Subject: Solar marble machine for schools, call for designs

Dear design office,

We buy teaching material for the region's public schools. For technology lessons we want a solar-powered wooden marble machine: the sun lifts steel balls, and they roll back down in plain sight. Pupils of twelve and over build it, then keep it on a classroom windowsill. We need 3,000 a year. The contract is tendered again every year and price weighs most, so this must be a cheap product.

Each set uses seven 3/8 inch (9.525 mm) steel balls, which we already stock. The finished machine must fit a shelf space 120 mm wide, 120 mm deep and 110 mm high, including anything that turns, and weigh no more than 200 g with its balls. Each ball should roll in view for at least 300 mm on its way down.

It runs on sunlight alone, without a battery, in a dry room. Our catalogue gives the solar supply as 6.7 V and 0.15 W; please keep to that rating. At a sunny window a ball should reach the top at least every two minutes, and the machine must start again by itself after the night. On dull days pupils should be able to work it by hand.

The pupils have wood glue and a small screwdriver. Soldering is done before delivery. Upright pieces and the lifting gear should not go in back to front.

The maker is a small laser-cutting workshop for wood. With a one-year contract it will not pay for moulds or press tools, and it cannot form fibreboard. Its sheet varies by 0.2 mm either way in thickness.

Kind regards,
Purchasing, school equipment

**Design reasoning**

**What the sun has to do**

A 9.525 mm steel ball weighs 3.55 g, so seven weigh 25 g. The ports that I settle on below lie 60.4 mm apart in height. One lift costs 0.00355 × 9.81 × 60.4 = 2.1 mJ. The energy is small; the difficulty is starting a motor on a few milliamps.

**Decisions**

1. **Save the light, then spend it in pulses.** The cell gives 6.7 V open and 28 mA at 5.4 V in full sun, and perhaps 4 to 8 mA behind glass. The motor draws 0.4 A stalled, so wired straight to the cell it would not start reliably. A 4700 µF capacitor collects the charge instead. At about 3.5 V a voltage trigger switches a transistor and empties the capacitor into the motor. Each pulse has ½ × 0.0047 × 3.5² = 29 mJ to draw on. Charging from empty takes 0.0047 × 3.5 / 0.004 = 4 s at 4 mA, and half that at 8 mA.

2. **Lift with a wheel.** A bucket chain with a 60 mm rise needs a loop of about 200 mm. At 23 mm a bucket that is nine buckets and nine hinge pins. A wheel with eight pockets does the same with two bearings. It measures 86.4 mm over its teeth, and its top stands 95.2 mm above the desk.

3. **Let the pockets load and tip the balls.** The wheel is three 3 mm discs, with pockets on radii of 30.2, 31.1 and 32.6 mm from front to rear. At the bottom a ball rests on the pockets' outer edges, which step down toward the rear and draw it in. At the top it rests on the inner edges, at 23.9, 25.4 and 26.9 mm, and rolls out forwards down two 1.5 mm steps. The frames stand 10 mm apart, so a ball has about 0.5 mm of side play between their faces and cannot leave except at a port. In the thickest sheet that gap is 13 − 3.2 = 9.8 mm and three discs take 9.6 mm; whether they still turn is to be tested.

4. **Gear the wheel down.** Four balls taken at 32 mm radius need 4 × 0.035 × 32 = 4.5 N·mm. Dry hub friction adds about 0.8 N·mm (0.35 N × 0.4 × 5.7 mm). With 50 teeth on 9, that is about 1 N·mm at the pinion, and the gear motor gives 60 lasting and 300 stalled. The reserve is for picking up a ball from the queue. I estimate up to 57 N·mm for that in the thickest, roughest sheet. Direct drive would have to find 57 × 5.56 = 317 N·mm, more than the stalled motor gives. The gear also puts the motor low at the side, clear of the balls' way.

5. **Teeth that wood can carry.** Module 1.7 gives teeth 3.1 mm deep. On an unshifted 9-tooth pinion the wheel's tips would foul the flanks, so the pinion is shifted out by 0.4 modules and the wheel in by as much. The contact ratio is 1.15, but 0.98 when the journals' play lets the shafts 0.3 mm apart, so that play must be cut to 0.2 mm. The wheel's teeth are thinned by 0.35 mm for backlash.

6. **A spiral for the way down.** Straight ramps on this shelf need three runs and two reversals for 300 mm, each run with its own rails and supports. One coiled strip, 5 mm wide, does it in one piece. It grows 5.35 mm and falls 7.75 mm a turn. The turn above therefore hangs 7.75 − 3 = 4.75 mm over the ledge, level with the ball's centre, and acts as its wall. Over 3.5 turns at a mean radius of 17.9 mm a ball rolls about 390 mm. The last turn narrows and dips to drop it through the middle.

7. **Two short tracks join spiral and wheel.** At the top, a ball runs between a curved rail and the spiral's own tail, 5.5 mm apart. A land between their two notches in the inner frame sets that gauge. A small diamond-shaped spacer ties the rail to the spiral. Below, a U-shaped rail with a 6 mm track falls 9.8 degrees to the wheel. Five balls take 47.6 mm of its 57 mm.

8. **One thickness, one laser.** All wooden pieces but the spiral are 3 mm MDF. It is cheap and has no grain, so small teeth are equally strong all round. At 3,000 a year with no tools to pay off, a laser suits every outline. The spiral is plywood, cut flat and bent over a stepped cone, because the workshop cannot form fibreboard.

9. **Joints that ignore the sheet's thickness.** Slots for tabs and keys are 3.2 mm wide, with crush ribs that close them to 2.8 mm. The grip comes from the length, which the laser controls: 0.08 mm short on keys, 0.2 mm short in the base. Glue fills the rest, except at the tab that lines up the wheel's discs, which is only pressed in.

10. **Drive through a forked key.** The motor's shaft has flats 4.8 mm apart. A 9 mm key forks over them, and two rings close round both. All five layers are glued face to face; at stall the joint carries about 2 × 300 / (π × 5.85³) = 1 MPa, and rather more beside its slots, which a stall test must prove. The key runs on through the outer frame to a 34 mm crank for dull days.

11. **The motor finds its own line.** It goes into the pinion first, and a pip on its case enters the inner frame. Only then is it screwed to its mount, through 3.3 mm holes for 2.9 mm screws.

**Bought parts and wiring**

- Right-angle gear motor, 143:1, 40 rpm at 3 V; two 2.9 × 13 screws; seven balls.
- Solar cell on a 37 × 33 mm FR4 board under clear resin. The circuit is soldered to the back, and the board is taped to the gearbox.
- A twin lead runs from the board to the motor's tags in a slack loop. Neither end moves in use.

**Order of building**

1. Stack wheel and pinion on their keys.
2. Lay the inner frame flat, add both shafts and the outer frame, then the crank.
3. Press both frames into the base together, since a frame standing in its slots cannot slide over a journal.
4. Add motor, mount, screws and cell.
5. Add the spiral frame, then the bottom rail from the front.
6. Work the spiral under its nibs turn by turn. Add diamond, top rail and balls.

After gluing, the wheel and pinion cannot be taken out. I accept that for the price.

**Check against the brief**

- Shelf space: met, about 104 × 106 × 95 mm of 120 × 120 × 110 mm, with the crank turning.
- Mass, 200 g: to be weighed. Wood 78, motor 32, cell, circuit and screws 11 and balls 25 make 146 g; I allow 160 g with glue and lead.
- Seven balls: met, two on the spiral, two in the wheel and three on the rail.
- 300 mm in view: met, about 390 mm.
- 6.7 V: met by the cell's rating. 0.15 W: an estimate, to be tested. Silicon gives most at about 0.8 of its open voltage, so a 25 mA string would miss, with 0.8 × 6.7 × 0.025 = 0.13 W. I therefore specify 0.15 / 5.4 = 28 mA at that voltage. The silicon measures 31.5 × 29 mm and catches 0.91 W in full sun, of which it must turn 0.15 / 0.91 = 16% into current; single-crystal cells usually reach about 20%. The string may cost more, and its supplier still has to confirm the rating on this board.
- A ball every two minutes: to be tested, with the spiral's shadow on the cell. At an estimated 3 degrees a pulse, 15 pulses lift one ball, in 30 to 60 s.
- Restart after the night: to be tested, in the thickest sheet.
- Work by hand: provided for; the effort of turning the gearbox backwards is to be tested.
- Not back to front: met for the three frames, by unequal tabs, and for the wheel, by unequal hubs. Missed for the pinion stack: both its journals are 11.7 mm, so it goes in backwards, though it then leaves no key for the crank. The rear journal and its hole must be 0.6 mm larger, as on the wheel. Met for the motor mount, by two unequal tabs; with one, its slot would take it either way, though the motor then wouldn't line up. The second tab is 5 mm long and only 3 mm from the first, so that 3.3 mm of it strikes the base, not the air beside it, when the mount is turned round. The leg is 19 mm wide for this and stands 4.6 mm clear of the bottom rail.
- Glue and screwdriver only: met, if board, lead and motor come soldered together.
- No moulds or press tools: met for the flat pieces. The spiral needs one simple form, and the workshop must be asked whether it will pay for that.
- Cheap: not costed; sheet, laser time, bending and bought parts must be priced before the tender.

**Weak spots still open**

- A crank forced against a held wheel can break wood. At 300 N·mm a wheel tooth sees about 39 × 3.1 / (3 × 2.9² / 6) = 29 MPa, as much as thin MDF bears or more. A jam under motor power can load it as much. Before release the rear disc and the plain spacer must get teeth too, which halves this, and the crank needs a joint that slips.
- Cranked without pause, the wheel can catch a late ball. Turning back frees it. The upper port must be widened, or a safe cranking speed found.
- The top rail and the spiral's tail must be glued right down on their sills. Half a millimetre higher, they can hold a ball in the port, so the sills must be cut lower.

design.py (build123d, millimetres) builds the pieces and their assembly, and ends with product, the parts list, where each made piece names the folder of its shop programs. Its other words: bodies: what moves as one, the first standing still; joins: how the copies of a body hold; joints: a tree, each at 0 in the pose drawn; couples: gears, screws, belts and cables; cables: drawn only; order: each copy with the way it comes from, and how far; show: about six seconds of the product at work; in_place: wound, tied or threaded where it sits; yearly: how many are made in a year; spec: the ratings, loads, sizes and flows of such a product; drives: what moves each axis; tools: tool points with their payload. Part 1 of 2:

FILE: design.py
"""A pulsed gear motor turns a pocket wheel that lifts steel balls to a conical spiral."""
from functools import cache
from math import acos, atan2, cos, degrees, log, pi, radians, sin, sqrt, tan

from build123d import *


# Sheet and fits
T, SCATTER = 3, 0.2  # every wooden piece; MDF to EN 622-1 is that much thicker or thinner
GRIP = 0.08  # a slot is this much shorter than the key that is pressed into it
TAB_GRIP = 0.2  # and a slot in the base this much shorter than its tab
RIB_R, RIB_INSET = 1.5, 1.1  # a slot takes the thickest sheet, and crush ribs on its sides centre the thinnest
LEAD_IN = 0.5  # chamfer on tabs, keys and the bottom rail
GLUE_GAP = 0.2  # play of a rail in its slot
RUN = 0.3  # play of a journal in its hole
BALL_D = 9.525
BALL_R = BALL_D / 2

# Front faces of the upright plates; the spiral frame stands on y = 0
SPIRAL_FRAME_Y = -T / 2
MOUNT_Y = 17.9
INNER_Y = 41.8
FRAME_GAP = 10
OUTER_Y = INNER_Y + T + FRAME_GAP
END_PLAY = FRAME_GAP - 3 * T
STACK_Y = INNER_Y + END_PLAY / 2  # front of the five layers on each shaft

# Base
BASE_W, BASE_D, BASE_CORNER = 75, 69, 5
BASE_CENTRE = (-0.8, 28.3)
TABS = ((-21.2, 18.2), (20.8, 14.2))  # middle and length; unequal, so that a frame fits one way only
LEG_TABS = ((16.3, 5), (26.1, 8.6))  # the motor mount's; so close that the short one strikes the base if the mount is turned round
LEG_SHOULDER = 1.2  # on each side of them; it sets the motor's height

# Gears: stub involute teeth, the pinion shifted out and the wheel in
MODULE, PRESSURE_ANGLE = 1.7, 20
WHEEL_TEETH, PINION_TEETH = 50, 9
SHIFT, ADDENDUM, DEDENDUM = 0.4, 0.8, 1.05  # in modules
BACKLASH = 0.35  # taken off the wheel's teeth
CENTRES = MODULE * (WHEEL_TEETH + PINION_TEETH) / 2
MESH_ANGLE = -30.3  # from the wheel's axis to the pinion's
WHEEL_Z = 52
PINION_X, PINION_Z = CENTRES * cos(radians(MESH_ANGLE)), WHEEL_Z + CENTRES * sin(radians(MESH_ANGLE))
WHEEL_TURN, CRANK_TURN = -2.7, 90  # how the two keys stand, anticlockwise from the front

# Wheel frames
FRAME_R, LOBE_R = 41.3, 10.6
FOOT_LEFT, FOOT_RIGHT = -34.2, 31.6
WAIST = (-37.4, 27.5)  # where the left edge changes its curve
LOBE_ROOT = -16  # angle on the rim at which the pinion's lobe begins
LOBE_FROM, LOBE_TO = 63, -74  # the lobe's arc about the pinion
WINDOW_R, WINDOW_TOP = 23.4, 17.3
POST_R, POST_FOOT = 9.2, 11.2  # the post that carries the hub
ARC_R, ARC_W, ARC_SPAN = 31.7, 4.6, 120  # the two sight slots
FRONT_BEARING_D = 11.4
REAR_BEARING_D, PINION_BEARING_D = 12, 12
PORT_D, PORT_R = 16, 30.2  # ball ports above and below the hub
TOP_SILL, TOP_SLOT_H = 72.9, 3.6  # under the upper port, the top rail and the spiral's tail each lie in a notch
GAUGE_LAND_H = 1  # the land between those notches sets the track's gauge
BOTTOM_SILL, BOTTOM_SLOT_H = 14, 4.2  # takes the bottom rail aslant, in the thickest sheet and with its glue
PIP_HOLE_D = 4

# Wheel
DISC_R = 40
POCKETS = 8
POCKET_R = (30.2, 31.1, 32.6)  # front to rear: the steps draw a ball in below and tip it out above, where they leave it no flat to rest on
POCKET_D = (12.6, 11.4, 11.4)  # the next ball waits below a pocket's middle, so that the rim lifts it back and can't pinch it
SPOKES, SPOKE_W, SPOKE_R, BOSS_R = 5, 6, 22.7, 6.8
KEY_STEPS = (8, 6, 4)  # width of the wheel key in the front, toothed and rear disc
ALIGN_W, ALIGN_R, ALIGN_ANGLE = 6, 33.2, 202.5

# Pinion and crank
PINION_KEY_W, PINION_KEY_L, FORK_L = 9, 24, 6
SPACER_D = 13
CRANK_SPACER_D, EAR_SPAN, EAR_W = 12, 14, 5.2
CRANK_L, CRANK_W = 34, 12
CRANK_Y = OUTER_Y + T + RUN

# Spiral; its angles count anticlockwise from above, from the middle outward
SPIRAL_X, SPIRAL_Y = 0, -3  # its axis at the last step
SPIRAL_BANK = 0.9  # the strip falls outward by this share of its gradient, which keeps a ball on it
SPIRAL_R0, SPIRAL_PITCH, STRIP_W = 5.2, 5.35, 5  # outer edge at angle 0, growth a turn, width
SPIRAL_TIP, LAST_STEP, SPIRAL_TOP = 230, 540, 2160
END_W, END_FROM, END_TO = 4, 500, 370  # the last turn narrows to this, so that its ledge runs out under the ball
DIP_AT, DIP_SLANT, DIP = 450, -25, 11  # and it dips, so that no ball comes to rest before that
TIP_W, TIP_FROM, TIP_PLAY = 1.6, 280, 0.2  # the tip's outer edge is eased, to lie clear inside the next turn
SPIRAL_Z, SPIRAL_DROP, SPIRAL_TILT = 37.2, 7.75, 0.5  # height at the last step, fall a turn, half the height of the left side over the right
TAIL_SWEEP_R, TAIL_STRAIGHT, TAIL_HOOK_R, TAIL_ANGLE = 38.5, 11, 9, 57
TAIL_END_Y = INNER_Y + T - 0.2
NOTCH_PLAY = 0.2

# Spiral frame
POST_LEFT, POST_RIGHT = (-39.4, -32.6), (42.7, 35.8)  # outer and inner edge
KNEE_Z, HEEL_LEFT, HEEL_RIGHT = 31.5, -34.2, 31.4
STEP_PLAY = 0.3
NIB, NIB_H = 0.8, 2.4  # the catch over each turn
OPENING_W, OPENING_Z, OPENING_H = 38.6, 25.7, 7.2
THROAT = 11  # half width under the last steps
SADDLE_Z = 21.5  # seat of the bottom rail, so low that a ball at the rail's end passes under the spiral's tip

# Rails
RAIL_W, RAIL_L, TRACK_W = 16, 57, 6  # the bottom rail ends under the spiral's hole, where a sixth ball can ride up and give way
FENCE_W, FENCE_SHORT = 2, 4  # the bottom fence ends in front of the inner frame
RAIL_SLOPE = degrees(atan2(SADDLE_Z - BOTTOM_SILL, INNER_Y + T - T / 2))
TOP_RAIL_W, TOP_RAIL_SLOPE = 4.8, 6
TOP_RAIL_LEAD, TOP_RAIL_R1, TOP_RAIL_TURN1 = 2.2, 20, 58
TOP_RAIL_STRAIGHT, TOP_RAIL_R2, TOP_RAIL_TURN2 = 5.3, 45, 25
TOP_RAIL_TIP = 0.5
DIAMOND_L, DIAMOND_W, DIAMOND_SKEW = 8.6, 4.8, 6
DIAMOND_AT = 1887  # angle on the spiral
MARK_W, MARK_DEPTH, MARK_SHARE = 0.15, 0.3, 0.6  # the middle of the diamond's two slanted edges is engraved there
SEAT_SPAN, SEAT_BLEND = 13, 25  # degrees each way that the strip lies parallel to the top rail there, and twists back

# Gear motor: x toward its eye, y along its shaft, from the face on the mount
MOTOR_TILT = 20
BOX_END, BOX_L, BOX_H, BOX_T, BOX_CORNER = 11.2, 36.8, 22.4, 19, 4  # a GM9 gearbox
SLEEVE_L, SLEEVE_T = 11.4, 17.4
CAN_D, CAN_T, CAN_L, CAP_L = 20, 15, 20, 5  # a 130-size motor
CAN_X = BOX_END - BOX_L
MOTOR_END = CAN_X - CAN_L - CAP_L
STRAP_W, STRAP_T, BEARING_BOSS_D, BEARING_BOSS_L = 7, 1.2, 6, 1.8
TAG_Z, TAG_YS, TAG_L = -5.5, (7, 12), 3
EYE_L, EYE_H, EYE_T, EYE_D, EYE_Y = 4, 5, 3.4, 2, 8
SEAM = 0.3  # where the case's two shells meet, in the eye's plane
SHAFT_D, SHAFT_FLATS, SHAFT_L = 7, 4.8, 8.2  # the motor's double-flat output
HUB_D, HUB_T, HUB_PLAY = 9.5, 1.5, 0.05  # its other end, flush with the case behind the mount's opening
PIP_X, PIP_D, PIP_H = -11.4, 3.6, 3.4
SCREW_X, SCREW_SPAN, SCREW_D, SCREW_L, PILOT_D = -20, 17.5, 2.9, 13, 2.3
MOUNT_HOLE_D, MOUNT_SCREW_D = 10, 3.3  # the screws have play, so that the motor lines up with the pinion
MOUNT_HEEL, HEEL_R, MOUNT_UNDER, MOUNT_CHIN = 10.3, 1.5, 19, 5  # clears the bottom rail

# Solar cell and the circuit on its back: x and y run as on the motor, but from the cell's middle
CELL_L, CELL_W, RESIN_T, RESIN_EDGE = 37, 33, 1.3, 1
SILICON_T = 0.4
BOARD_T, TAPE_T = 0.8, 1
CELL_X, CELL_Y = BOX_END - CELL_L / 2, 3.7
TAPE_L, TAPE_W, TAPE_X = 26, 17, -6
BUS_X, BUS_W, BUS_L, BUS_TABS = 16.6, 1.7, 29, 6  # the strip at -x is plus
FINGERS, FINGER_PITCH, FINGER_W, FINGER_GAP, GRID_T = 11, 2.4, 0.2, 2.8, 0.1
LEAD_D, LEAD_LAP = 0.45, 3  # leads lie on their pads
TO92_D, TO92_L, TO92_FLAT, TO92_PITCH = 4.6, 4.6, 1.3, 1.27
PART_X = -CELL_L / 2 - 0.5  # the small parts stand out over the motor
TRANSISTOR_Y, TIMER_Y, TRIGGER_Y = 12, 4.3, -2.6
TIMER_D, TIMER_L, TIMER_PITCH, TIMER_RISE = 4, 7, 1.5, 1.5
STORE_D, STORE_L, STORE_PITCH = 12.5, 25, 5
STORE_AT = (-7.5, -15)  # clear of the motor screws' heads
STORE_SPAN = 20.4  # over its leads, which are bent outward to pads beside the can
STORE_PAD_L, STORE_PAD_W, STORE_PAD_Y = 10, 5, 3.1  # the tape that carries the can, from the can's axis
DIODE_D, DIODE_L, DIODE_SPAN = 1.9, 3.9, 10
DIODE_AT = (6, -11.5)
WIRE_D = 1.3
WIRE_WAY = ((-33, -4.4, 10.4), (-42, -0.8, 8.4), (-50, 0.2, 8.2), (-57.5, 0.8, 5.6), (-61, 3.2, -0.6))  # about the motor
WIRE_PADS = ((-16.3, -11.5), (-16.3, -9.3))  # plus, switched minus

# Balls
DROP_AT = 48.4  # up the bottom rail, under the spiral's hole
BALL_PLAY = 0.3
BALL_RUN = 140
ROLL_OUT, STEP_SLOPE = 11, 0.36  # a ball's way out of its pocket
UPPER_BALL, LOWER_BALL = 1664, 777  # angles on the spiral
LOADED_POCKETS = (5, 6)
RAIL_BALLS = (5.4, 15.4, 30)


def polar(radius, angle, centre=(0, 0)):
    return Vector(centre[0] + radius * cos(radians(angle)), centre[1] + radius * sin(radians(angle)))


def key_slot(width, grip=GRIP):
    """The slot for a flat key or tab of that width: tight at its ends, with crush ribs and room for glue along its sides."""
    rib_xs = (RIB_INSET - width / 2, width / 2 - RIB_INSET) if width > 4 * RIB_INSET else (0,)
    with BuildSketch(mode=Mode.PRIVATE) as slot:
        Rectangle(width - grip, T + SCATTER)
        with Locations(*((x, side * ((T - SCATTER) / 2 + RIB_R)) for x in rib_xs for side in (1, -1))):
            Circle(RIB_R, mode=Mode.SUBTRACT)
    return slot.sketch


def tab(x, length):
    """A tab that goes down through the base, with a lead-in at each end."""
    with BuildSketch(mode=Mode.PRIVATE) as tongue:
        with Locations((x, T / 2)):
            Rectangle(length, T)
        chamfer(tongue.vertices().group_by(Axis.Y)[0], LEAD_IN)
    return tongue.sketch


def gear_sketch(teeth, shift, backlash, first):
    """Involute teeth, the first at that angle; each flank is an arc through three points of the involute."""
    pitch = MODULE * teeth / 2
    base = pitch * cos(radians(PRESSURE_ANGLE))
    tip, root = pitch + MODULE * (shift + ADDENDUM), pitch + MODULE * (shift - DEDENDUM)
    thick = MODULE * (pi / 2 + 2 * shift * tan(radians(PRESSURE_ANGLE))) - backlash

    def half(r):
        involute = lambda radius: tan(acos(base / radius)) - acos(base / radius)
        return degrees(thick / (2 * pitch) + involute(pitch) - involute(max(r, base)))

    flank = (root, (root + tip) / 2, tip)
    with BuildSketch(mode=Mode.PRIVATE) as gear:
        with BuildLine():
            for k in range(teeth):
                at = first + 360 * k / teeth
                ThreePointArc(*(polar(r, at - half(r)) for r in flank))
                Line(polar(tip, at - half(tip)), polar(tip, at + half(tip)))
                ThreePointArc(*(polar(r, at + half(r)) for r in reversed(flank)))
                Line(polar(root, at + half(root)), polar(root, at + 360 / teeth - half(root)))
        make_face()
    return gear.sketch


# ---------------------------------------------------------------- base and frames

def make_base():
    with BuildPart() as base:
        with BuildSketch():
            with Locations(BASE_CENTRE):
                RectangleRounded(BASE_W, BASE_D, BASE_CORNER)
            for x, length in TABS:
                with Locations(*((x, y + T / 2) for y in (SPIRAL_FRAME_Y, INNER_Y, OUTER_Y))):
                    add(key_slot(length, TAB_GRIP), mode=Mode.SUBTRACT)
            for x, length in LEG_TABS:
                with Locations((x, MOUNT_Y + T / 2)):
                    add(key_slot(length, TAB_GRIP), mode=Mode.SUBTRACT)
        extrude(amount=T)
    return base.part


def frame_sketch(bearing_d, window_top):
    """What the two wheel frames share: outline, tabs, sight slots, window, hub post and bearings."""
    hub, pinion = (0, WHEEL_Z), (PINION_X, PINION_Z)
    with BuildSketch(mode=Mode.PRIVATE) as window:
        Circle(WINDOW_R)
        with Locations((0, window_top)):
            Rectangle(2 * WINDOW_R, WINDOW_R, align=(Align.CENTER, Align.MIN), mode=Mode.SUBTRACT)
        Circle(POST_R, mode=Mode.SUBTRACT)
        Polygon((-POST_R, 0), (-POST_FOOT, -WINDOW_R), (POST_FOOT, -WINDOW_R), (POST_R, 0), align=None, mode=Mode.SUBTRACT)
    with BuildSketch(mode=Mode.PRIVATE) as frame:
        with BuildLine():
            rim = CenterArc(hub, FRAME_R, LOBE_ROOT, 180 - LOBE_ROOT)
            upper = TangentArc(rim @ 1, WAIST, tangent=rim % 1)
            TangentArc(WAIST, (FOOT_LEFT, T), tangent=upper % 1)
            Line((FOOT_LEFT, T), (FOOT_RIGHT, T))
            lobe = CenterArc(pinion, LOBE_R, LOBE_FROM, LOBE_TO - LOBE_FROM)
            Line(rim @ 0, lobe @ 0)
            neck = PolarLine(lobe @ 1, LOBE_R / 2, direction=lobe % 1)
            TangentArc(neck @ 1, (FOOT_RIGHT, T), tangent=neck % 1)
        make_face()
        for x, length in TABS:
            add(tab(x, length))
        for side in (0, 180):
            with BuildLine(mode=Mode.PRIVATE) as sight:
                CenterArc(hub, ARC_R, side - ARC_SPAN / 2, ARC_SPAN)
            SlotArc(sight.edge(), ARC_W, mode=Mode.SUBTRACT)
        with Locations(hub):
            add(window.sketch, mode=Mode.SUBTRACT)
            Circle(bearing_d / 2, mode=Mode.SUBTRACT)
        with Locations(pinion):
            Circle(PINION_BEARING_D / 2, mode=Mode.SUBTRACT)
    return frame.sketch


def make_inner_frame():
    rail_x, tail_x = (TOP_RAIL_W - RAIL_W) / 2, (tail_path() @ 1).X
    with BuildPart() as frame:
        with BuildSketch():
            add(frame_sketch(FRONT_BEARING_D, WINDOW_TOP))
            with Locations((0, WHEEL_Z + PORT_R), (0, WHEEL_Z - PORT_R)):
                Circle(PORT_D / 2, mode=Mode.SUBTRACT)
            for x, z, width, height in ((0, BOTTOM_SILL, RAIL_W, BOTTOM_SLOT_H), (rail_x, TOP_SILL, TOP_RAIL_W, TOP_SLOT_H), (tail_x, TOP_SILL, STRIP_W, TOP_SLOT_H),
                                        (0, TOP_SILL + GAUGE_LAND_H, RAIL_W / 2, TOP_SLOT_H)):
                with Locations((x, z)):
                    Rectangle(width + GLUE_GAP, height, align=(Align.CENTER, Align.MIN), mode=Mode.SUBTRACT)
            with Locations(polar(PIP_X, -MOTOR_TILT, (PINION_X, PINION_Z))):
                Circle(PIP_HOLE_D / 2, mode=Mode.SUBTRACT)
        extrude(amount=T)
    return frame.part


def make_outer_frame():
    with BuildPart() as frame:
        with BuildSketch():
            add(frame_sketch(REAR_BEARING_D, 2 * WINDOW_R))
        extrude(amount=T)
    return frame.part


def make_motor_mount():
    """Drawn about the motor's shaft: a head that matches the gearbox, on one upright leg."""
    def head(x, z):
        return Vector(x, z).rotate(Axis.Z, -MOTOR_TILT)

    def ground(x, z):
        return Vector(x - PINION_X, z - PINION_Z)

    (short_x, short_w), (long_x, long_w) = LEG_TABS
    half, left, right = BOX_H / 2, short_x - short_w / 2 - LEG_SHOULDER, long_x + long_w / 2 + LEG_SHOULDER
    corners = (head(BOX_END, -half), head(BOX_END, half))
    with BuildPart() as mount:
        with BuildSketch() as plate:
            with BuildLine():
                Polyline(head(MOUNT_CHIN, -half), *corners, head(CAN_X, half), head(CAN_X, -1.5), ground(MOUNT_HEEL, MOUNT_UNDER + T),
                         ground(MOUNT_HEEL, MOUNT_UNDER), ground(left, MOUNT_UNDER), ground(left, T), ground(right, T))
                TangentArc(ground(right, T), head(MOUNT_CHIN, -half), tangent=(0, 1))
            make_face()
            fillet([plate.vertices().sort_by_distance(c)[0] for c in corners], BOX_CORNER)
            fillet(plate.vertices().group_by(Axis.X)[0], HEEL_R)
            for x, length in LEG_TABS:
                with Locations(ground(0, 0)):
                    add(tab(x, length))
            Circle(MOUNT_HOLE_D / 2, mode=Mode.SUBTRACT)
            with Locations(*(head(SCREW_X, side * SCREW_SPAN / 2) for side in (1, -1))):
                Circle(MOUNT_SCREW_D / 2, mode=Mode.SUBTRACT)
        extrude(amount=T)
    return mount.part


# ---------------------------------------------------------------- wheel

def wheel_disc(layer, outline):
    with BuildSketch() as window:
        Circle(SPOKE_R)
        Circle(BOSS_R, mode=Mode.SUBTRACT)
        with PolarLocations(SPOKE_R / 2, SPOKES, -90):
            Rectangle(SPOKE_R + 1, SPOKE_W, mode=Mode.SUBTRACT)
    with BuildPart() as disc:
        with BuildSketch():
            add(outline)
            add(window.sketch, mode=Mode.SUBTRACT)
            with PolarLocations(POCKET_R[layer], POCKETS):
                Circle(POCKET_D[layer] / 2, mode=Mode.SUBTRACT)
            add(key_slot(KEY_STEPS[layer]), mode=Mode.SUBTRACT)
            with PolarLocations(ALIGN_R, 1, ALIGN_ANGLE):
                add(key_slot(ALIGN_W), rotation=90, mode=Mode.SUBTRACT)
        extrude(amount=T)
    return disc.part


def make_front_disc():
    return wheel_disc(0, Circle(DISC_R))


def make_toothed_disc():
    return wheel_disc(1, gear_sketch(WHEEL_TEETH, -SHIFT, BACKLASH, 0))


def make_rear_disc():
    return wheel_disc(2, Circle(DISC_R))


def ring(diameter, key_width, socket=False):
    """A round layer on a flat key; with socket, it also closes round the motor's shaft."""
    with BuildPart() as layer:
        with BuildSketch():
            Circle(diameter / 2)
            add(key_slot(key_width), mode=Mode.SUBTRACT)
            if socket:
                add(shaft_sketch(GRIP), mode=Mode.SUBTRACT)
        extrude(amount=T)
    return layer.part


def make_front_hub():
    return ring(FRONT_BEARING_D - RUN, KEY_STEPS[0])


def make_rear_hub():
    return ring(REAR_BEARING_D - RUN, KEY_STEPS[2])


def make_wheel_key():
    with BuildPart() as key:
        with BuildSketch() as steps:
            for width, layers in zip(KEY_STEPS, (2, 3, 5)):
                Rectangle(width, layers * T, align=(Align.CENTER, Align.MIN))
                chamfer(steps.vertices().group_by(Axis.Y)[-1], LEAD_IN)
        extrude(amount=T)
    return key.part


def make_alignment_tab():
    with BuildPart() as pin:
        with BuildSketch() as strip:
            Rectangle(ALIGN_W, 3 * T, align=(Align.CENTER, Align.MIN))
            chamfer(strip.vertices(), LEAD_IN)
        extrude(amount=T)
    return pin.part


# ---------------------------------------------------------------- pinion and crank

def shaft_sketch(grip=0):
    """The gear motor's 7 mm output shaft with its two flats."""
    with BuildSketch(mode=Mode.PRIVATE) as shaft:
        Circle((SHAFT_D - grip) / 2)
        Rectangle(SHAFT_FLATS - grip, SHAFT_D + 1, mode=Mode.INTERSECT)
    return shaft.sketch


def make_pinion_key():
    with BuildPart() as key:
        with BuildSketch() as strip:
            Rectangle(PINION_KEY_W, PINION_KEY_L, align=(Align.CENTER, Align.MIN))
            Rectangle(SHAFT_FLATS, FORK_L, align=(Align.CENTER, Align.MIN), mode=Mode.SUBTRACT)  # the fork lies on the shaft's flats
            mouth, _, end = strip.vertices().group_by(Axis.Y)
            chamfer([*mouth.sort_by(Axis.X)[1:3], *end], LEAD_IN)
        extrude(amount=T)
    return key.part


def make_socket_journal():
    return ring(PINION_BEARING_D - RUN, PINION_KEY_W, socket=True)


def make_socket_spacer():
    return ring(SPACER_D, PINION_KEY_W, socket=True)


def make_plain_spacer():
    return ring(SPACER_D, PINION_KEY_W)


def make_plain_journal():
    return ring(PINION_BEARING_D - RUN, PINION_KEY_W)


def make_pinion():
    in_mesh = MESH_ANGLE + 180 + 180 / PINION_TEETH + (MESH_ANGLE - WHEEL_TURN) * WHEEL_TEETH / PINION_TEETH
    with BuildPart() as pinion:
        with BuildSketch():
            add(gear_sketch(PINION_TEETH, SHIFT, 0, in_mesh - CRANK_TURN))
            add(key_slot(PINION_KEY_W), mode=Mode.SUBTRACT)
        extrude(amount=T)
    return pinion.part


def make_crank_spacer():
    with BuildPart() as spacer:
        with BuildSketch():
            Circle(CRANK_SPACER_D / 2)
            Rectangle(EAR_SPAN, EAR_W)  # the ears keep it out of the frame's hole
            add(key_slot(PINION_KEY_W), mode=Mode.SUBTRACT)
        extrude(amount=T)
    return spacer.part


def make_crank_plate():
    with BuildPart() as plate:
        with BuildSketch():
            SlotOverall(CRANK_L, CRANK_W)
            add(key_slot(PINION_KEY_W), mode=Mode.SUBTRACT)
        extrude(amount=T)
    return plate.part


# ---------------------------------------------------------------- spiral and its frame

def coil_radius(angle):
    """Of the strip's outer edge."""
    return SPIRAL_R0 + SPIRAL_PITCH * angle / 360


def ease(share):
    """From 0 to 1, without a kink at either end."""
    share = min(max(share, 0), 1)
    return share**2 * (3 - 2 * share)


def coil_point(angle, inset):
    """A point half way through the sheet, so far in from the strip's outer edge.

    Past the last step the strip runs flat, and dips once more. Under the diamond it lies parallel to the top rail.
    """
    radius, middle = coil_radius(angle) - inset, coil_radius(max(angle, LAST_STEP)) - STRIP_W / 2
    share = radius / middle
    turn = radians(angle - LAST_STEP)
    climb, out = (turn, share) if turn > 0 else (sin(turn) * share, cos(turn) * share)
    rise = SPIRAL_DROP / (2 * pi) * (climb - SPIRAL_BANK * (out - 1))
    if angle < DIP_AT + 45:
        past = (polar(radius, angle) - polar(coil_radius(DIP_AT) - STRIP_W / 2, DIP_AT)).dot(polar(1, DIP_AT - 90 + DIP_SLANT))
        rise -= tan(radians(DIP)) * max(past, 0)
    centre = (SPIRAL_X + SPIRAL_DROP * SPIRAL_TILT / SPIRAL_PITCH * log(middle / (coil_radius(LAST_STEP) - STRIP_W / 2)), SPIRAL_Y)  # the cone leans with its turns
    point = polar(radius, angle, centre) + Vector(0, 0, SPIRAL_Z + rise - SPIRAL_TILT * cos(radians(angle)) * share)
    seat_z = TOP_SILL + (point.Y - INNER_Y) * tan(radians(TOP_RAIL_SLOPE)) - (T + T / 2) / cos(radians(TOP_RAIL_SLOPE))
    return point + Vector(0, 0, seat_z - point.Z) * ease(1 - (abs(angle - DIAMOND_AT) - SEAT_SPAN) / SEAT_BLEND)


def coil_section(angle):
    """The plane across the strip (x outward, y up, z inward along the strip) and its width there."""
    narrow, point = ease((END_FROM - angle) / (END_FROM - END_TO)), max((TIP_FROM - angle) / (TIP_FROM - SPIRAL_TIP), 0)
    width = STRIP_W - (STRIP_W - END_W) * narrow - (END_W - TIP_W) * point**2
    outer, inner = coil_point(angle, TIP_PLAY * narrow), coil_point(angle, width)
    up = (outer - inner).cross(coil_point(angle + 0.5, width / 2) - coil_point(angle - 0.5, width / 2))
    return Plane((outer + inner) / 2, outer - inner, (outer - inner).cross(up)), width - TIP_PLAY * narrow


@cache
def tail_path():
    """The tail's middle line from above: it sweeps round behind the cone and hooks into the upper port."""
    start = coil_point(SPIRAL_TOP, STRIP_W / 2)
    with BuildLine(mode=Mode.PRIVATE) as path:
        sweep_arc = JernArc((start.X, start.Y), (0, 1), TAIL_SWEEP_R, TAIL_ANGLE)
        straight = PolarLine(sweep_arc @ 1, TAIL_STRAIGHT, direction=sweep_arc % 1)
        hook = JernArc(straight @ 1, straight % 1, TAIL_HOOK_R, -TAIL_ANGLE)
        Line(hook @ 1, ((hook @ 1).X, TAIL_END_Y))
    return path.wire()


def tail_section(share):
    """As coil_section, at that share of the tail's length. The tail climbs to the port and levels out there."""
    path, first = tail_path(), coil_section(SPIRAL_TOP)[0]
    grade = -first.z_dir.Z
    lift = TOP_SILL + T / 2 + grade * T - first.origin.Z - grade * path.length
    height = first.origin.Z + grade * path.length * share + lift * ease(share)
    ahead = path % share
    along = ahead + Vector(0, 0, grade + lift * 6 * share * (1 - share) / path.length)
    across = Vector(ahead.Y, -ahead.X, first.x_dir.Z * (1 - share))
    return Plane(path @ share + Vector(0, 0, height), across, across.cross(across.cross(along))), STRIP_W


def make_spiral():
    """Cut flat as one coil, and drawn out into a cone."""
    stations = [coil_section(a) for a in range(SPIRAL_TIP, SPIRAL_TOP + 1, 10)]
    stations += [tail_section(sin(k / 24 * pi / 2)) for k in range(1, 23)] + [tail_section(1)]
    with BuildPart() as spiral:
        for plane, width in stations:
            with BuildSketch(plane):
                Rectangle(width, T)
        loft()
        for post, side in ((POST_LEFT, Align.MAX), (POST_RIGHT, Align.MIN)):
            with Locations((post[1] - NOTCH_PLAY / 2 * (1 if post[1] > 0 else -1), 0, coil_point(SPIRAL_TOP, 0).Z)):
                Box(STRIP_W, T + NOTCH_PLAY, 3 * T, align=(side, Align.CENTER, Align.CENTER), mode=Mode.SUBTRACT)
        with BuildSketch(Plane(on_spiral(DIAMOND_AT))):
            for mark in diamond_marks():
                with Locations(mark.center()):
                    Rectangle(mark.length, MARK_W, rotation=degrees(atan2(DIAMOND_W, -DIAMOND_SKEW)))
        extrude(amount=MARK_DEPTH, both=True, mode=Mode.SUBTRACT)
    return spiral.part


def seat(angle):
    """Where the turn at that angle crosses the spiral frame: how far out it reaches, its lowest underside and the top of its outer edge."""
    side = round(cos(radians(angle)))
    crossing = [angle + side * degrees((y - SPIRAL_Y) / (coil_radius(angle) - STRIP_W / 2)) for y in (-T / 2, T / 2)]
    corners = [[plane.from_local_coords((x * width / 2, y * T / 2)) for plane, width in map(coil_section, crossing)] for x, y in ((1, -1), (-1, -1), (1, 1))]
    return round(max(abs(p.X) for p in corners[0] + corners[2]), 1), round(min(p.Z for p in corners[0] + corners[1]), 2), round(max(p.Z for p in corners[2]), 1)


def stair(post, top_angle):
    """One side of the V, from the post's top down to the rail opening; each riser has a nib that keeps its turn down."""
    side = 1 if post[0] > 0 else -1
    _, tread, top = seat(top_angle)
    points = [(post[0], KNEE_Z), (post[0], top), (post[1], top), (post[1], tread)]
    for angle in range(top_angle - 360, LAST_STEP - 1, -360):
        reach, below, top = seat(angle)
        riser, under = side * (reach + STEP_PLAY), top + STEP_PLAY
        points += [(riser, tread), (riser, under + NIB_H), (riser - side * NIB, under + NIB), (riser - side * NIB, under), (riser, under), (riser, below)]
        tread = below
    return points + [(side * THROAT, tread), (side * THROAT, OPENING_Z)]


def make_spiral_frame():
    with BuildPart() as frame:
        with BuildSketch():
            Polygon((HEEL_LEFT, T), (HEEL_RIGHT, T), *stair(POST_RIGHT, SPIRAL_TOP), *reversed(stair(POST_LEFT, SPIRAL_TOP - 180)), align=None)
            for x, length in TABS:
                add(tab(x, length))
            for z, width, height in ((OPENING_Z, OPENING_W, OPENING_H), (SADDLE_Z, RAIL_W + GLUE_GAP, OPENING_H)):
                with Locations((0, z)):
                    Rectangle(width, height, align=(Align.CENTER, Align.MIN), mode=Mode.SUBTRACT)
        extrude(amount=T)
    return frame.part


# ---------------------------------------------------------------- rails

def diamond_corners():
    x, y = (DIAMOND_L + DIAMOND_SKEW) / 2, DIAMOND_W / 2
    return (x, -y), (x - DIAMOND_SKEW, y), (-x, y), (DIAMOND_SKEW - x, -y)


def diamond_marks():
    a, b, c, d = diamond_corners()
    return [Edge.make_line(*ends).trim((1 - MARK_SHARE) / 2, (1 + MARK_SHARE) / 2) for ends in ((a, b), (c, d))]


def make_diamond():
    """The spacer that lies flat between the spiral and the top rail."""
    with BuildPart() as diamond:
        with BuildSketch() as lozenge:
            Polygon(*diamond_corners(), align=None)
            by_x = lozenge.vertices().sort_by(Axis.X)
            fillet([by_x[0], by_x[-1]], 0.5)
            fillet([lozenge.vertices().sort_by_distance(v)[0] for v in by_x[1:3]], DIAMOND_L)
        extrude(amount=T)
    return diamond.part


def top_strip(width, taper, short):
    """An S-shaped strip along the top rail's left edge, from the port to a point; the last taper degrees narrow."""
    with BuildPart() as strip:
        with BuildSketch():
            with BuildLine():
                ends = []
                for inset, turn in ((0, TOP_RAIL_TURN2), (width, TOP_RAIL_TURN2 - taper)):
                    lead = Line((inset, 0), (inset, -TOP_RAIL_LEAD))
                    bend = JernArc(lead @ 1, lead % 1, TOP_RAIL_R1 - inset, TOP_RAIL_TURN1)
                    straight = PolarLine(bend @ 1, TOP_RAIL_STRAIGHT, direction=bend % 1)
                    ends.append(JernArc(straight @ 1, straight % 1, TOP_RAIL_R2 + inset, -turn))
                tip = PolarLine(ends[0] @ 1, TOP_RAIL_TIP, direction=(ends[0] % 1).rotate(Axis.Z, 90))
                TangentArc(ends[1] @ 1, tip @ 1, tangent=ends[1] % 1)
                Line((0, 0), (width, 0))
            make_face()
            if short:
                Rectangle(RAIL_W, 2 * short, mode=Mode.SUBTRACT)
        extrude(amount=T)
    return strip.part


def make_top_rail():
    return top_strip(TOP_RAIL_W, 11, 0)


def make_top_fence():
    return top_strip(FENCE_W, 5, T - 0.4)


def u_strip(gap, short):
    """A U that opens toward the lower port, where y is 0."""
    with BuildPart() as strip:
        with BuildSketch() as prongs:
            with Locations((0, RAIL_W / 2 - RAIL_L)):
                SlotCenterPoint((0, RAIL_L / 2), (0, 0), RAIL_W)
                SlotCenterPoint((0, RAIL_L / 2), (0, 0), gap, mode=Mode.SUBTRACT)
            with Locations((0, -short)):
                Rectangle(2 * RAIL_W, RAIL_L, align=(Align.CENTER, Align.MIN), mode=Mode.SUBTRACT)
            ends = prongs.vertices().group_by(Axis.Y)[-1].sort_by(Axis.X)
            chamfer([ends[0], ends[-1]], LEAD_IN)
        extrude(amount=T)
    return strip.part


def make_bottom_rail():
    return u_strip(TRACK_W, 0)


def make_bottom_fence():
    return u_strip(RAIL_W - 2 * FENCE_W, FENCE_SHORT)


# ---------------------------------------------------------------- bought: gear motor, screws, balls

def flatted(diameter, across):
    """The section of a can motor or its sleeve, about the motor's own axis."""
    with BuildSketch(mode=Mode.PRIVATE) as section:
        with Locations((BOX_T / 2, 0)):
            Circle(diameter / 2)
            Rectangle(across, diameter + 1, mode=Mode.INTERSECT)
    return section.sketch


def make_gearbox():
    """White right-angle gearbox with its motor sleeve and retaining strap; its gears stay inside the bought unit."""
    side = Plane.XZ.offset(-BOX_T)
    strap_l = CAN_X - SLEEVE_L - MOTOR_END + BEARING_BOSS_L + STRAP_T
    with BuildPart() as box:
        with BuildSketch(side) as case:
            with Locations((BOX_END - BOX_L / 2, 0)):
                Rectangle(BOX_L, BOX_H)
            fillet(case.vertices().group_by(Axis.X)[-1], BOX_CORNER)
            Circle(SHAFT_D / 2 + HUB_PLAY, mode=Mode.SUBTRACT)
            with Locations((SCREW_X, SCREW_SPAN / 2), (SCREW_X, -SCREW_SPAN / 2)):
                Circle(PILOT_D / 2, mode=Mode.SUBTRACT)
        extrude(amount=BOX_T)
        with BuildSketch(Plane.XZ):
            Circle(HUB_D / 2 + HUB_PLAY)
        extrude(amount=-HUB_T - HUB_PLAY, mode=Mode.SUBTRACT)
        with BuildSketch(Plane.XZ.offset(-EYE_Y)):
            with Locations((CAN_X, 0)):
                Rectangle(BOX_L + 1, BOX_H + 2, align=(Align.MIN, Align.CENTER))
                RectangleRounded(2 * (BOX_L - SEAM), BOX_H - 2 * SEAM, BOX_CORNER - SEAM, mode=Mode.SUBTRACT)
        extrude(amount=SEAM / 2, both=True, mode=Mode.SUBTRACT)
        with BuildSketch(side):
            with Locations((PIP_X, 0)):
                Circle(PIP_D / 2)
        extrude(amount=-PIP_H)
        with BuildSketch(Plane.XZ.offset(-EYE_Y)) as eye:
            with Locations((BOX_END + EYE_L / 2, 0)):
                Rectangle(EYE_L, EYE_H)
                fillet(eye.vertices().group_by(Axis.X)[-1], 1)
                Circle(EYE_D / 2, mode=Mode.SUBTRACT)
        extrude(amount=EYE_T / 2, both=True)
        with BuildSketch(Plane.YZ.offset(CAN_X)):
            add(flatted(BOX_H - 0.2, SLEEVE_T))
            add(flatted(CAN_D, CAN_T), mode=Mode.SUBTRACT)
        extrude(amount=-SLEEVE_L)
        with BuildSketch() as strap:
            with Locations((CAN_X - SLEEVE_L, BOX_T / 2)):
                Rectangle(strap_l, SLEEVE_T, align=(Align.MAX, Align.CENTER))
                fillet(strap.vertices().group_by(Axis.X)[0], 2.5)
                Rectangle(strap_l - STRAP_T, CAN_T, align=(Align.MAX, Align.CENTER), mode=Mode.SUBTRACT)
        extrude(amount=STRAP_W / 2, both=True)
    return box.part


def make_can_motor():
    with BuildPart() as motor:
        with BuildSketch(Plane.YZ.offset(CAN_X)):
            add(flatted(CAN_D, CAN_T))
        extrude(amount=-CAN_L)
        with BuildSketch(Plane.YZ.offset(CAN_X - CAN_L)):
            add(flatted(CAN_D - 0.6, CAN_T - 0.4))
        extrude(amount=-CAP_L)
        with BuildSketch(Plane.YZ.offset(MOTOR_END)):
            with Locations((BOX_T / 2, 0)):
                Circle(BEARING_BOSS_D / 2)
        extrude(amount=-BEARING_BOSS_L)
        with BuildSketch(Plane.YZ.offset(MOTOR_END)):  # solder tags
            with Locations(*((y, TAG_Z) for y in TAG_YS)):
                Rectangle(2, 0.4)
        extrude(amount=-TAG_L)
    return motor.part


def make_output_shaft():
    with BuildPart() as shaft:
        for diameter, length in ((HUB_D, HUB_T), (SHAFT_D, BOX_T + 1)):
            Cylinder(diameter / 2, length, align=(Align.CENTER, Align.CENTER, Align.MAX))
        with BuildSketch():
            add(shaft_sketch())
        extrude(amount=-BOX_T - SHAFT_L)
        Hole(1, 4)
    return shaft.part


def make_screw():
    with BuildPart() as screw:
        with BuildSketch(Plane.XZ):
            Polygon((0, -SCREW_L), (0.3, -SCREW_L), (SCREW_D / 2, 2.3 - SCREW_L), (SCREW_D / 2, 0), (2.75, 0), (2.75, 1.4), (1.8, 2.4), (0, 2.4), align=None)
        revolve(axis=Axis.Z)
        with BuildSketch(Plane.XY.offset(2.4)):  # cross recess
            Rectangle(3, 0.7)
            Rectangle(0.7, 3)
        extrude(amount=-1.4, mode=Mode.SUBTRACT)
    return screw.part


def make_ball():
    with BuildPart() as ball:
        Sphere(BALL_R)
    return ball.part


# ---------------------------------------------------------------- cell and circuit

def make_circuit_board():
    """It carries the cell on one face and the pulse circuit on the other, which is its top here."""
    with BuildPart() as board:
        with BuildSketch():
            Rectangle(CELL_L, CELL_W)
        extrude(amount=BOARD_T)
    return board.part


def make_solar_cell():
    """Shingled silicon strips. They end short of the board's two long pads, which stay open to the soldering iron."""
    with BuildPart() as cell:
        with BuildSketch():
            Rectangle(2 * BUS_X - BUS_W, BUS_L)
        extrude(amount=SILICON_T)
    return cell.part


def make_cell_grid():
    """One pole of the cell, which comes on it: fingers on the silicon, and a tinned bus strip that lies on the board's pad beside it."""
    with BuildPart() as grid:
        with BuildSketch():
            with Locations((BUS_X, 0)):
                Rectangle(BUS_W, BUS_L)
        extrude(amount=SILICON_T + GRID_T)
        with BuildSketch(Plane.XY.offset(SILICON_T)):
            with Locations((BUS_X, 0)), GridLocations(0, FINGER_PITCH, 1, FINGERS):
                Rectangle(BUS_X - FINGER_GAP / 2, FINGER_W, align=(Align.MAX, Align.CENTER))
        extrude(amount=GRID_T)
        with BuildSketch(Plane.XY.offset(SILICON_T + GRID_T)):  # beads of solder
            with Locations((BUS_X, 0)), GridLocations(0, BUS_L / BUS_TABS, 1, BUS_TABS):
                RectangleRounded(BUS_W - 0.2, BUS_L / BUS_TABS - 0.5, 0.3)
        extrude(amount=2 * GRID_T)
    return grid.part


def make_cell_resin():
    """The glossy cushion that is poured over the soldered cell."""
    silicon, pole = make_solar_cell(), make_cell_grid()
    with BuildPart() as resin:
        with BuildSketch():
            Rectangle(CELL_L, CELL_W)
        extrude(amount=RESIN_T)
        fillet(resin.edges().group_by(Axis.Z)[-1], RESIN_EDGE)
        add(silicon, mode=Mode.SUBTRACT)
        with PolarLocations(0, 2):
            add(pole, mode=Mode.SUBTRACT)
    return resin.part


def foam_pad(length, width):
    with BuildPart() as pad:
        with BuildSketch():
            Rectangle(length, width)
        extrude(amount=TAPE_T)
    return pad.part


def make_tape():
    return foam_pad(TAPE_L, TAPE_W)


def make_store_tape():
    return foam_pad(STORE_PAD_L, STORE_PAD_W)


def lead(*points):
    """A component's wire, bent through these points."""
    with BuildPart(mode=Mode.PRIVATE) as wire:
        with BuildLine() as path:
            FilletPolyline(*points, radius=LEAD_D) if len(points) > 2 else Line(*points)
        with BuildSketch(Plane(path.wire() @ 0, z_dir=path.wire() % 0)):
            Circle(LEAD_D / 2)
        sweep(path=path.wire())
    return wire.part


def make_to92():
    """Transistor or trigger. Like the other leaded parts it is drawn with z = 0 on the pads, and +z away from the board."""
    with BuildPart() as part:
        with BuildSketch(Plane.YZ):
            with Locations((0, LEAD_D / 2)):
                Circle(TO92_D / 2)
                with Locations((0, -TO92_FLAT)):
                    Rectangle(TO92_D, TO92_D, align=(Align.CENTER, Align.MAX), mode=Mode.SUBTRACT)
        extrude(amount=-TO92_L)
        for pin in (-1, 0, 1):
            add(lead((0, pin * TO92_PITCH, LEAD_D / 2), (LEAD_LAP + 1, pin * TO92_PITCH, LEAD_D / 2)))
    return part.part


def make_timing_capacitor():
    axis, back = LEAD_D / 2 - TIMER_RISE, -1
    with BuildPart() as part:
        with BuildSketch(Plane.YZ.offset(back)):
            with Locations((0, axis)):
                Circle(TIMER_D / 2)
        extrude(amount=-TIMER_L)
        fillet(part.edges().filter_by(GeomType.CIRCLE), 0.4)
        for y in (-TIMER_PITCH / 2, TIMER_PITCH / 2):
            add(lead((back, y, axis), (0, y, axis), (0, y, LEAD_D / 2), (LEAD_LAP + 1, y, LEAD_D / 2)))
    return part.part


def make_store_capacitor():
    with BuildPart() as part:
        with BuildSketch(Plane.XY.offset(TAPE_T)):
            Circle(STORE_D / 2)
        extrude(amount=STORE_L)
        fillet(part.edges().filter_by(GeomType.CIRCLE), 0.8)
        with Locations((0, 0, TAPE_T + 2.5)):  # the bead that holds its bung
            Torus(STORE_D / 2 + 0.4, 0.8, mode=Mode.SUBTRACT)
        for side in (-1, 1):
            x = side * STORE_PITCH / 2
            add(lead((x, 0, TAPE_T), (x, 0, LEAD_D / 2), (side * STORE_SPAN / 2, 0, LEAD_D / 2)))
    return part.part


def make_diode():
    axis = DIODE_D / 2 + 0.3
    with BuildPart() as part:
        with Locations((0, 0, axis)):
            Cylinder(DIODE_D / 2, DIODE_L, rotation=(0, 90, 0))
        for side in (-1, 1):
            knee = side * (DIODE_SPAN - LEAD_LAP) / 2
            add(lead((side * DIODE_L / 2, 0, axis), (knee, 0, axis), (knee, 0, LEAD_D / 2), (knee + side * LEAD_LAP, 0, LEAD_D / 2)))
    return part.part


# ---------------------------------------------------------------- places

def upright(front, x=0, z=0, turn=0):
    """A flat piece standing across y, its front face at that y."""
    return Pos(x, front + T, z) * Rot(90, 0, 0) * Rot(0, 0, turn)


def on_wheel(layer):
    return upright(STACK_Y + layer * T, 0, WHEEL_Z, WHEEL_TURN)


def on_pinion(front):
    return upright(front, PINION_X, PINION_Z, CRANK_TURN)


def on_board(x, y):
    """On the circuit's face, which looks down."""
    return MOTOR * Pos(CELL_X + x, CELL_Y + y, BOX_H / 2 + TAPE_T) * Rot(180, 0, 0)


def on_spiral(angle):
    """On the strip's upper face: x down the strip, y outward."""
    plane = coil_section(angle)[0]
    return Location(Plane(plane.origin + plane.y_dir * T / 2, plane.z_dir, plane.y_dir))


WHEEL = Pos(0, STACK_Y, WHEEL_Z) * Rot(0, -WHEEL_TURN, 0)
PINION = Pos(PINION_X, STACK_Y, PINION_Z) * Rot(0, -CRANK_TURN, 0)
MOTOR = Pos(PINION_X, MOUNT_Y + T, PINION_Z) * Rot(0, MOTOR_TILT, 0)
CELL = MOTOR * Pos(CELL_X, CELL_Y, BOX_H / 2 + TAPE_T + BOARD_T)
BOTTOM_RAIL = Pos(0, INNER_Y + T, BOTTOM_SILL) * Rot(-RAIL_SLOPE, 0, 0) * Pos(0, -T * tan(radians(RAIL_SLOPE)), 0)
TOP_RAIL = Pos(-RAIL_W / 2, INNER_Y, TOP_SILL) * Rot(TOP_RAIL_SLOPE, 0, 0) * Pos(0, T - 0.2, 0)
CENTRED = Pos(0, 0, -T / 2)  # a key lies with its middle on the axis


def ball_on_spiral(angle):
    """A ball's centre as it runs on one turn, along the inner edge of the turn above."""
    ledge, above = coil_section(angle)[0], coil_section(angle + 360)[0]
    centre = above.from_local_coords((-STRIP_W / 2, -T / 2)) - polar(BALL_R + BALL_PLAY, angle)
    return centre + Vector(0, 0, (T / 2 + BALL_R + BALL_PLAY - ledge.to_local_coords(centre).Y) / ledge.y_dir.Z)


def ball_in_pocket(k):
    """Between the steps, against the pocket's trailing side."""
    return (WHEEL * Rot(0, -360 * k / POCKETS, 0) * Pos(POCKET_R[1] + 0.5, 2.5 * T, 0.4)).position


def outward(k):
    """From the wheel's axis toward that pocket."""
    return Vector(1, 0, 0).rotate(Axis.Y, -WHEEL_TURN - 360 * k / POCKETS)


def ball_on_rail(back):
    return (BOTTOM_RAIL * Pos(0, -back, T + sqrt(BALL_R**2 - (TRACK_W / 2) ** 2))).position


def run_of(name, angle):
    """The arc that a ball follows over the next stretch of the spiral, as a joint."""
    arc = Edge.make_three_point_arc(*(ball_on_spiral(angle - BALL_RUN * k / 2) for k in range(3)))
    return {"name": name + " run", "type": "hinge", "on": "frame", "moves": name, "at": arc.arc_center, "axis": arc.normal(),
            "range": [0, BALL_RUN], "lifts_off": True, "holds_by": "load"}


def lift(k):
    """The pinion's turn that brings that pocket to the upper port."""
    return round((360 * k / POCKETS + WHEEL_TURN - 90) * WHEEL_TEETH / PINION_TEETH)


def exit_of(name, k):
    """The way down the steps of that pocket and out through the upper port, as a joint."""
    return {"name": name + " run", "type": "slide", "on": "wheel", "moves": name, "at": ball_in_pocket(k), "axis": FRONT - outward(k) * STEP_SLOPE,
            "range": [0, ROLL_OUT], "after": {"pinion": lift(k)}, "lifts_off": True, "holds_by": "load"}


def return_of(name, k):
    """The k-th ball's way on the bottom rail, as a joint: from the ball behind it, or the spiral's hole, down to its place in the queue."""
    back = RAIL_BALLS[k]
    behind = RAIL_BALLS[k + 1] - BALL_D if k + 1 < len(RAIL_BALLS) else DROP_AT
    return {"name": name + " run", "type": "slide", "on": "frame", "moves": name, "at": ball_on_rail(back), "axis": -UP_RAIL,
            "range": [back - behind, back - RAIL_BALLS[0] - k * BALL_D], "lifts_off": True, "holds_by": "load"}


def on_motor(x, y, z):
    return (MOTOR * Pos(x, y, z)).position

def motor_lead(core):
    """One core of the twin lead: from its pad along the motor, round a slack loop and back to its tag."""
    back, ahead = (Vector(side, 0, 0).rotate(Axis.Y, MOTOR_TILT) for side in (-1, 1))
    through = [["frame", (on_board(*WIRE_PADS[core]) * Pos(0, 0, WIRE_D / 2)).position, back],
               *(["frame", on_motor(x, y + core * WIRE_D, z)] for x, y, z in WIRE_WAY),
               ["frame", on_motor(MOTOR_END - TAG_L, TAG_YS[core], TAG_Z), ahead]]
    return {"d": WIRE_D, "finish": "#c0281e plastic", "through": through}


if __name__ == "__main__":
    crank_plate, screw, ball, to92, grid = make_crank_plate(), make_screw(), make_ball(), make_to92(), make_cell_grid()
    assembly = Compound(children=[
        Location() * make_base(),  # Base-1
        upright(INNER_Y) * make_inner_frame(),  # Inner frame-1
        upright(OUTER_Y) * make_outer_frame(),  # Outer frame-1
        upright(SPIRAL_FRAME_Y) * make_spiral_frame(),  # Spiral frame-1
        upright(MOUNT_Y, PINION_X, PINION_Z) * make_motor_mount(),  # Motor mount-1
        Location() * make_spiral(),  # Spiral-1
        on_spiral(DIAMOND_AT) * make_diamond(),  # Diamond-1
        TOP_RAIL * make_top_rail(),  # Top rail-1
        TOP_RAIL * Pos(0, 0, T) * make_top_fence(),  # Top fence-1
        BOTTOM_RAIL * make_bottom_rail(),  # Bottom rail-1
        BOTTOM_RAIL * Pos(0, 0, T) * make_bottom_fence(),  # Bottom fence-1
        WHEEL * CENTRED * make_wheel_key(),  # Wheel key-1
        on_wheel(0) * make_front_hub(),  # Front hub-1
        on_wheel(1) * make_front_disc(),  # Front disc-1
        on_wheel(2) * make_toothed_disc(),  # Toothed disc-1
        on_wheel(3) * make_rear_disc(),  # Rear disc-1
        on_wheel(4) * make_rear_hub(),  # Rear hub-1
        WHEEL * Rot(0, -ALIGN_ANGLE, 0) * Pos(ALIGN_R, T, 0) * Rot(0, 90, 0) * CENTRED * make_alignment_tab(),  # Alignment tab-1
        PINION * CENTRED * make_pinion_key(),  # Pinion key-1
        on_pinion(STACK_Y) * make_socket_journal(),  # Socket journal-1
        on_pinion(STACK_Y + T) * make_socket_spacer(),  # Socket spacer-1
        on_pinion(STACK_Y + 2 * T) * make_pinion(),  # Pinion-1
        on_pinion(STACK_Y + 3 * T) * make_plain_spacer(),  # Plain spacer-1
        on_pinion(STACK_Y + 4 * T) * make_plain_journal(),  # Plain journal-1
        on_pinion(CRANK_Y) * make_crank_spacer(),  # Crank spacer-1
        *[on_pinion(CRANK_Y + k * T) * crank_plate for k in (1, 2)],  # Crank plate
        MOTOR * make_gearbox(),  # Gearbox-1
        MOTOR * make_can_motor(),  # Can motor-1
        on_pinion(MOUNT_Y) * make_output_shaft(),  # Output shaft-1
        *[MOTOR * Pos(SCREW_X, -T, side * SCREW_SPAN / 2) * Rot(90, 0, 0) * screw for side in (1, -1)],  # Motor screw
        MOTOR * Pos(TAPE_X, BOX_T / 2, BOX_H / 2) * make_tape(),  # Tape-1
        CELL * Rot(180, 0, 0) * make_circuit_board(),  # Circuit board-1
        CELL * make_solar_cell(),  # Solar cell-1
        *[CELL * Rot(0, 0, turn) * grid for turn in (0, 180)],  # Cell grid
        CELL * make_cell_resin(),  # Cell resin-1
        on_board(PART_X, TRANSISTOR_Y) * to92,  # Transistor-1
        on_board(PART_X, TRIGGER_Y) * to92,  # Voltage trigger-1
        on_board(PART_X, TIMER_Y) * make_timing_capacitor(),  # Timing capacitor-1
        on_board(STORE_AT[0], STORE_AT[1] + STORE_PAD_Y) * make_store_tape(),  # Store tape-1
        on_board(*STORE_AT) * make_store_capacitor(),  # Store capacitor-1
        on_board(*DIODE_AT) * make_diode(),  # Diode-1
        *[Pos(ball_on_spiral(angle)) * ball for angle in (UPPER_BALL, LOWER_BALL)],  # Ball
        *[Pos(ball_in_pocket(k)) * ball for k in LOADED_POCKETS],  # Ball
        *[Pos(ball_on_rail(back)) * ball for back in RAIL_BALLS],  # Ball
    ])

WOODEN = ["Base", "Inner frame", "Outer frame", "Spiral frame", "Motor mount", "Diamond", "Top rail", "Top fence", "Bottom rail", "Bottom fence",
          "Wheel key", "Front hub", "Front disc", "Toothed disc", "Rear disc", "Rear hub", "Alignment tab",
          "Pinion key", "Socket journal", "Socket spacer", "Pinion", "Plain spacer", "Plain journal", "Crank spacer", "Crank plate"]
PLATES = ["Inner frame-1", "Outer frame-1", "Spiral frame-1", "Motor mount-1"]
GRIDS = ["Cell grid-1", "Cell grid-2"]
DISCS = ["Front disc-1", "Toothed disc-1", "Rear disc-1"]
WHEEL_LAYERS = ["Front hub-1", *DISCS, "Rear hub-1"]
PINION_LAYERS = ["Socket journal-1", "Socket spacer-1", "Pinion-1", "Plain spacer-1", "Plain journal-1"]
CRANK = ["Crank spacer-1", "Crank plate-1", "Crank plate-2"]
LEADED = ["Diode-1", "Transistor-1", "Voltage trigger-1", "Timing capacitor-1", "Store capacitor-1"]
UP, FRONT, REAR = Vector(0, 0, 1), Vector(0, -1, 0), Vector(0, 1, 0)
CELL_UP, UP_RAIL = UP.rotate(Axis.Y, MOTOR_TILT), FRONT.rotate(Axis.X, -RAIL_SLOPE)
TO_PORT = FRONT * 2 * T + UP * 1.5  # from the lowest pocket to the end of the bottom rail
QUEUE = ["first ball", "second ball", "third ball"]
GEAR_MOTOR = "right-angle gear motor GM9, 143:1 gearbox, 3 V 0.4 A stalled, 40 rpm"
SOLAR_CELL = "solar cell string with bus strips, single-crystal, for a 37 x 33 board, 6.7 V open, 28 mA at 5.4 V"

product = {
    "name": "Solar powered wooden marble machine",
    "yearly": 3000,
    "pieces": {
        **{name: {"folder": name.lower().replace(" ", "_"), "material": "MDF", "finish": "MDF"} for name in WOODEN},
        "Spiral": {"folder": "spiral", "material": "plywood", "finish": "MDF"},
        "Circuit board": {"folder": "circuit_board", "material": "FR4", "finish": "black plastic"},
        "Gearbox": {"bought": GEAR_MOTOR, "material": "ABS", "finish": "white plastic", "grams": 14},
        "Can motor": {"bought": GEAR_MOTOR, "material": "steel DC01", "finish": "zinc steel", "grams": 17},
        "Output shaft": {"bought": GEAR_MOTOR, "material": "acetal (POM)", "finish": "#dfe6c8 plastic", "grams": 1},
        "Motor screw": {"bought": f"TAPPING {SCREW_D}x{SCREW_L}"},
        "Ball": {"bought": f"BALL {BALL_D}", "finish": "chrome"},
        "Tape": {"bought": "double-sided foam tape pad 26 x 17 x 1", "material": "foam", "finish": "white plastic", "grams": 0.1},
        "Store tape": {"bought": "double-sided foam tape pad 10 x 5 x 1", "material": "foam", "finish": "white plastic", "grams": 0.01},
        "Solar cell": {"bought": SOLAR_CELL, "material": "glass", "finish": "#1c1d2a plastic", "grams": 0.9},
        "Cell grid": {"bought": SOLAR_CELL, "material": "copper", "finish": "tin", "grams": 0.3},
        "Cell resin": {"bought": "clear epoxy potting resin", "material": "epoxy", "finish": "clear", "grams": 1.3},
        "Transistor": {"bought": "NPN transistor PN2222A, TO-92, 40 V 0.6 A", "finish": "black plastic", "grams": 0.2},
        "Voltage trigger": {"bought": "voltage detector MCP112-315, TO-92, 3.08 V", "finish": "black plastic", "grams": 0.2},
        "Timing capacitor": {"bought": "electrolytic capacitor 6.8 uF 25 V, 4 x 7", "finish": "#3a2424 plastic", "grams": 0.2},
        "Store capacitor": {"bought": "electrolytic capacitor 4700 uF 10 V, 12.5 x 25", "finish": "#1a2a9a plastic", "grams": 4.5},
        "Diode": {"bought": "signal diode 1N914, DO-35, 75 V 0.2 A", "finish": "#c8602a plastic", "grams": 0.1},
    },
    "bodies": {
        "frame": ["Base-1"],
        "pinion": ["Output shaft-1", "Pinion key-1", *PINION_LAYERS, *CRANK],
        "wheel": ["Wheel key-1", *WHEEL_LAYERS, "Alignment tab-1"],
        "lifted ball": ["Ball-3"],
        "next ball": ["Ball-4"],
        "upper ball": ["Ball-1"],
        "lower ball": ["Ball-2"],
        "first ball": ["Ball-5"],
        "second ball": ["Ball-6"],
        "third ball": ["Ball-7"],
    },
    "joins": [
        # Each tab and key is pressed home, and glue sets in the room between its slot's ribs.
        *[[plate, "Base-1", how] for plate in PLATES for how in ("glue", "press")],
        *[[layer, "Wheel key-1", how] for layer in WHEEL_LAYERS for how in ("glue", "press")],
        *[["Alignment tab-1", disc, "press"] for disc in DISCS],
        *[[layer, "Pinion key-1", how] for layer in PINION_LAYERS + CRANK for how in ("glue", "press")],
        # Glued face to face, the rings back each other's thin walls and take the motor's torque off the key: 0.3 N m is about 1 MPa between them.
        *[[layer, behind, "glue"] for stack in (PINION_LAYERS, CRANK) for layer, behind in zip(stack, stack[1:])],
        *[[socket, "Output shaft-1", "press"] for socket in PINION_LAYERS[:2]],
        ["Spiral-1", "Spiral frame-1", "snap"],  # each turn is worked under its nib on its own
        ["Spiral-1", "Inner frame-1", "glue"],
        ["Diamond-1", "Spiral-1", "glue"],
        ["Top fence-1", "Top rail-1", "glue"],
        ["Top rail-1", "Diamond-1", "glue"],
        ["Top rail-1", "Inner frame-1", "glue"],
        ["Bottom fence-1", "Bottom rail-1", "glue"],
        ["Bottom rail-1", "Spiral frame-1", "glue"],
        ["Bottom rail-1", "Inner frame-1", "glue"],
        ["Tape-1", "Gearbox-1", "glue"],
        ["Circuit board-1", "Tape-1", "glue"],
        ["Solar cell-1", "Circuit board-1", "glue"],
        *[[part, "Circuit board-1", "solder"] for part in GRIDS + LEADED],
        *[["Cell resin-1", part, "glue"] for part in ("Circuit board-1", "Solar cell-1")],
        *[["Store tape-1", part, "glue"] for part in ("Circuit board-1", "Store capacitor-1")],
    ],
    "joints": [
        {"name": "pinion", "type": "hinge", "on": "frame", "moves": "pinion", "at": PINION.position, "axis": [0, -1, 0]},
        {"name": "wheel", "type": "hinge", "on": "frame", "moves": "wheel", "at": WHEEL.position, "axis": [0, -1, 0]},
        *[exit_of(name, k) for name, k in zip(("lifted ball", "next ball"), LOADED_POCKETS)],
        run_of("upper ball", UPPER_BALL),
        run_of("lower ball", LOWER_BALL),
        *[return_of(name, k) for k, name in enumerate(QUEUE)],
    ],
    "couples": [{"follows": "wheel", "drive": "pinion", "ratio": -PINION_TEETH / WHEEL_TEETH, "between": ["Toothed disc-1", "Pinion-1"]}],
    "drives": [{"joint": "pinion", "by": ["Gearbox-1", "Output shaft-1"], "rated": 0.06, "peak": 0.3, "speed": 240, "brake": False}],
    "tools": [{"on": "Toothed disc-1", "at": ball_in_pocket(LOADED_POCKETS[0]), "payload_kg": 0.025}],  # all seven balls, though a pocket takes one
    # One rail: the cell gives 6.7 V open and 28 mA at 5.4 V in sun. Its two bus strips are soldered to the board's pads, and charge the 4700 uF store. There is no switch: shade stops it.
    # The trigger and its timing capacitor stand on the diode. At about 3.5 V on the store the trigger drives the transistor (0.6 A), and the timer holds it on.
    # The motor (0.45 A at the start of a pulse) lies between plus and the collector, on the two cores of the red 22 AWG twin lead. It has no brake or encoder.
    # On 4 to 8 mA, as behind a window, a pulse comes every 4 to 2 s and turns the wheel 3 degrees: a ball every 60 to 30 s.
    "cables": [motor_lead(0), motor_lead(1)],
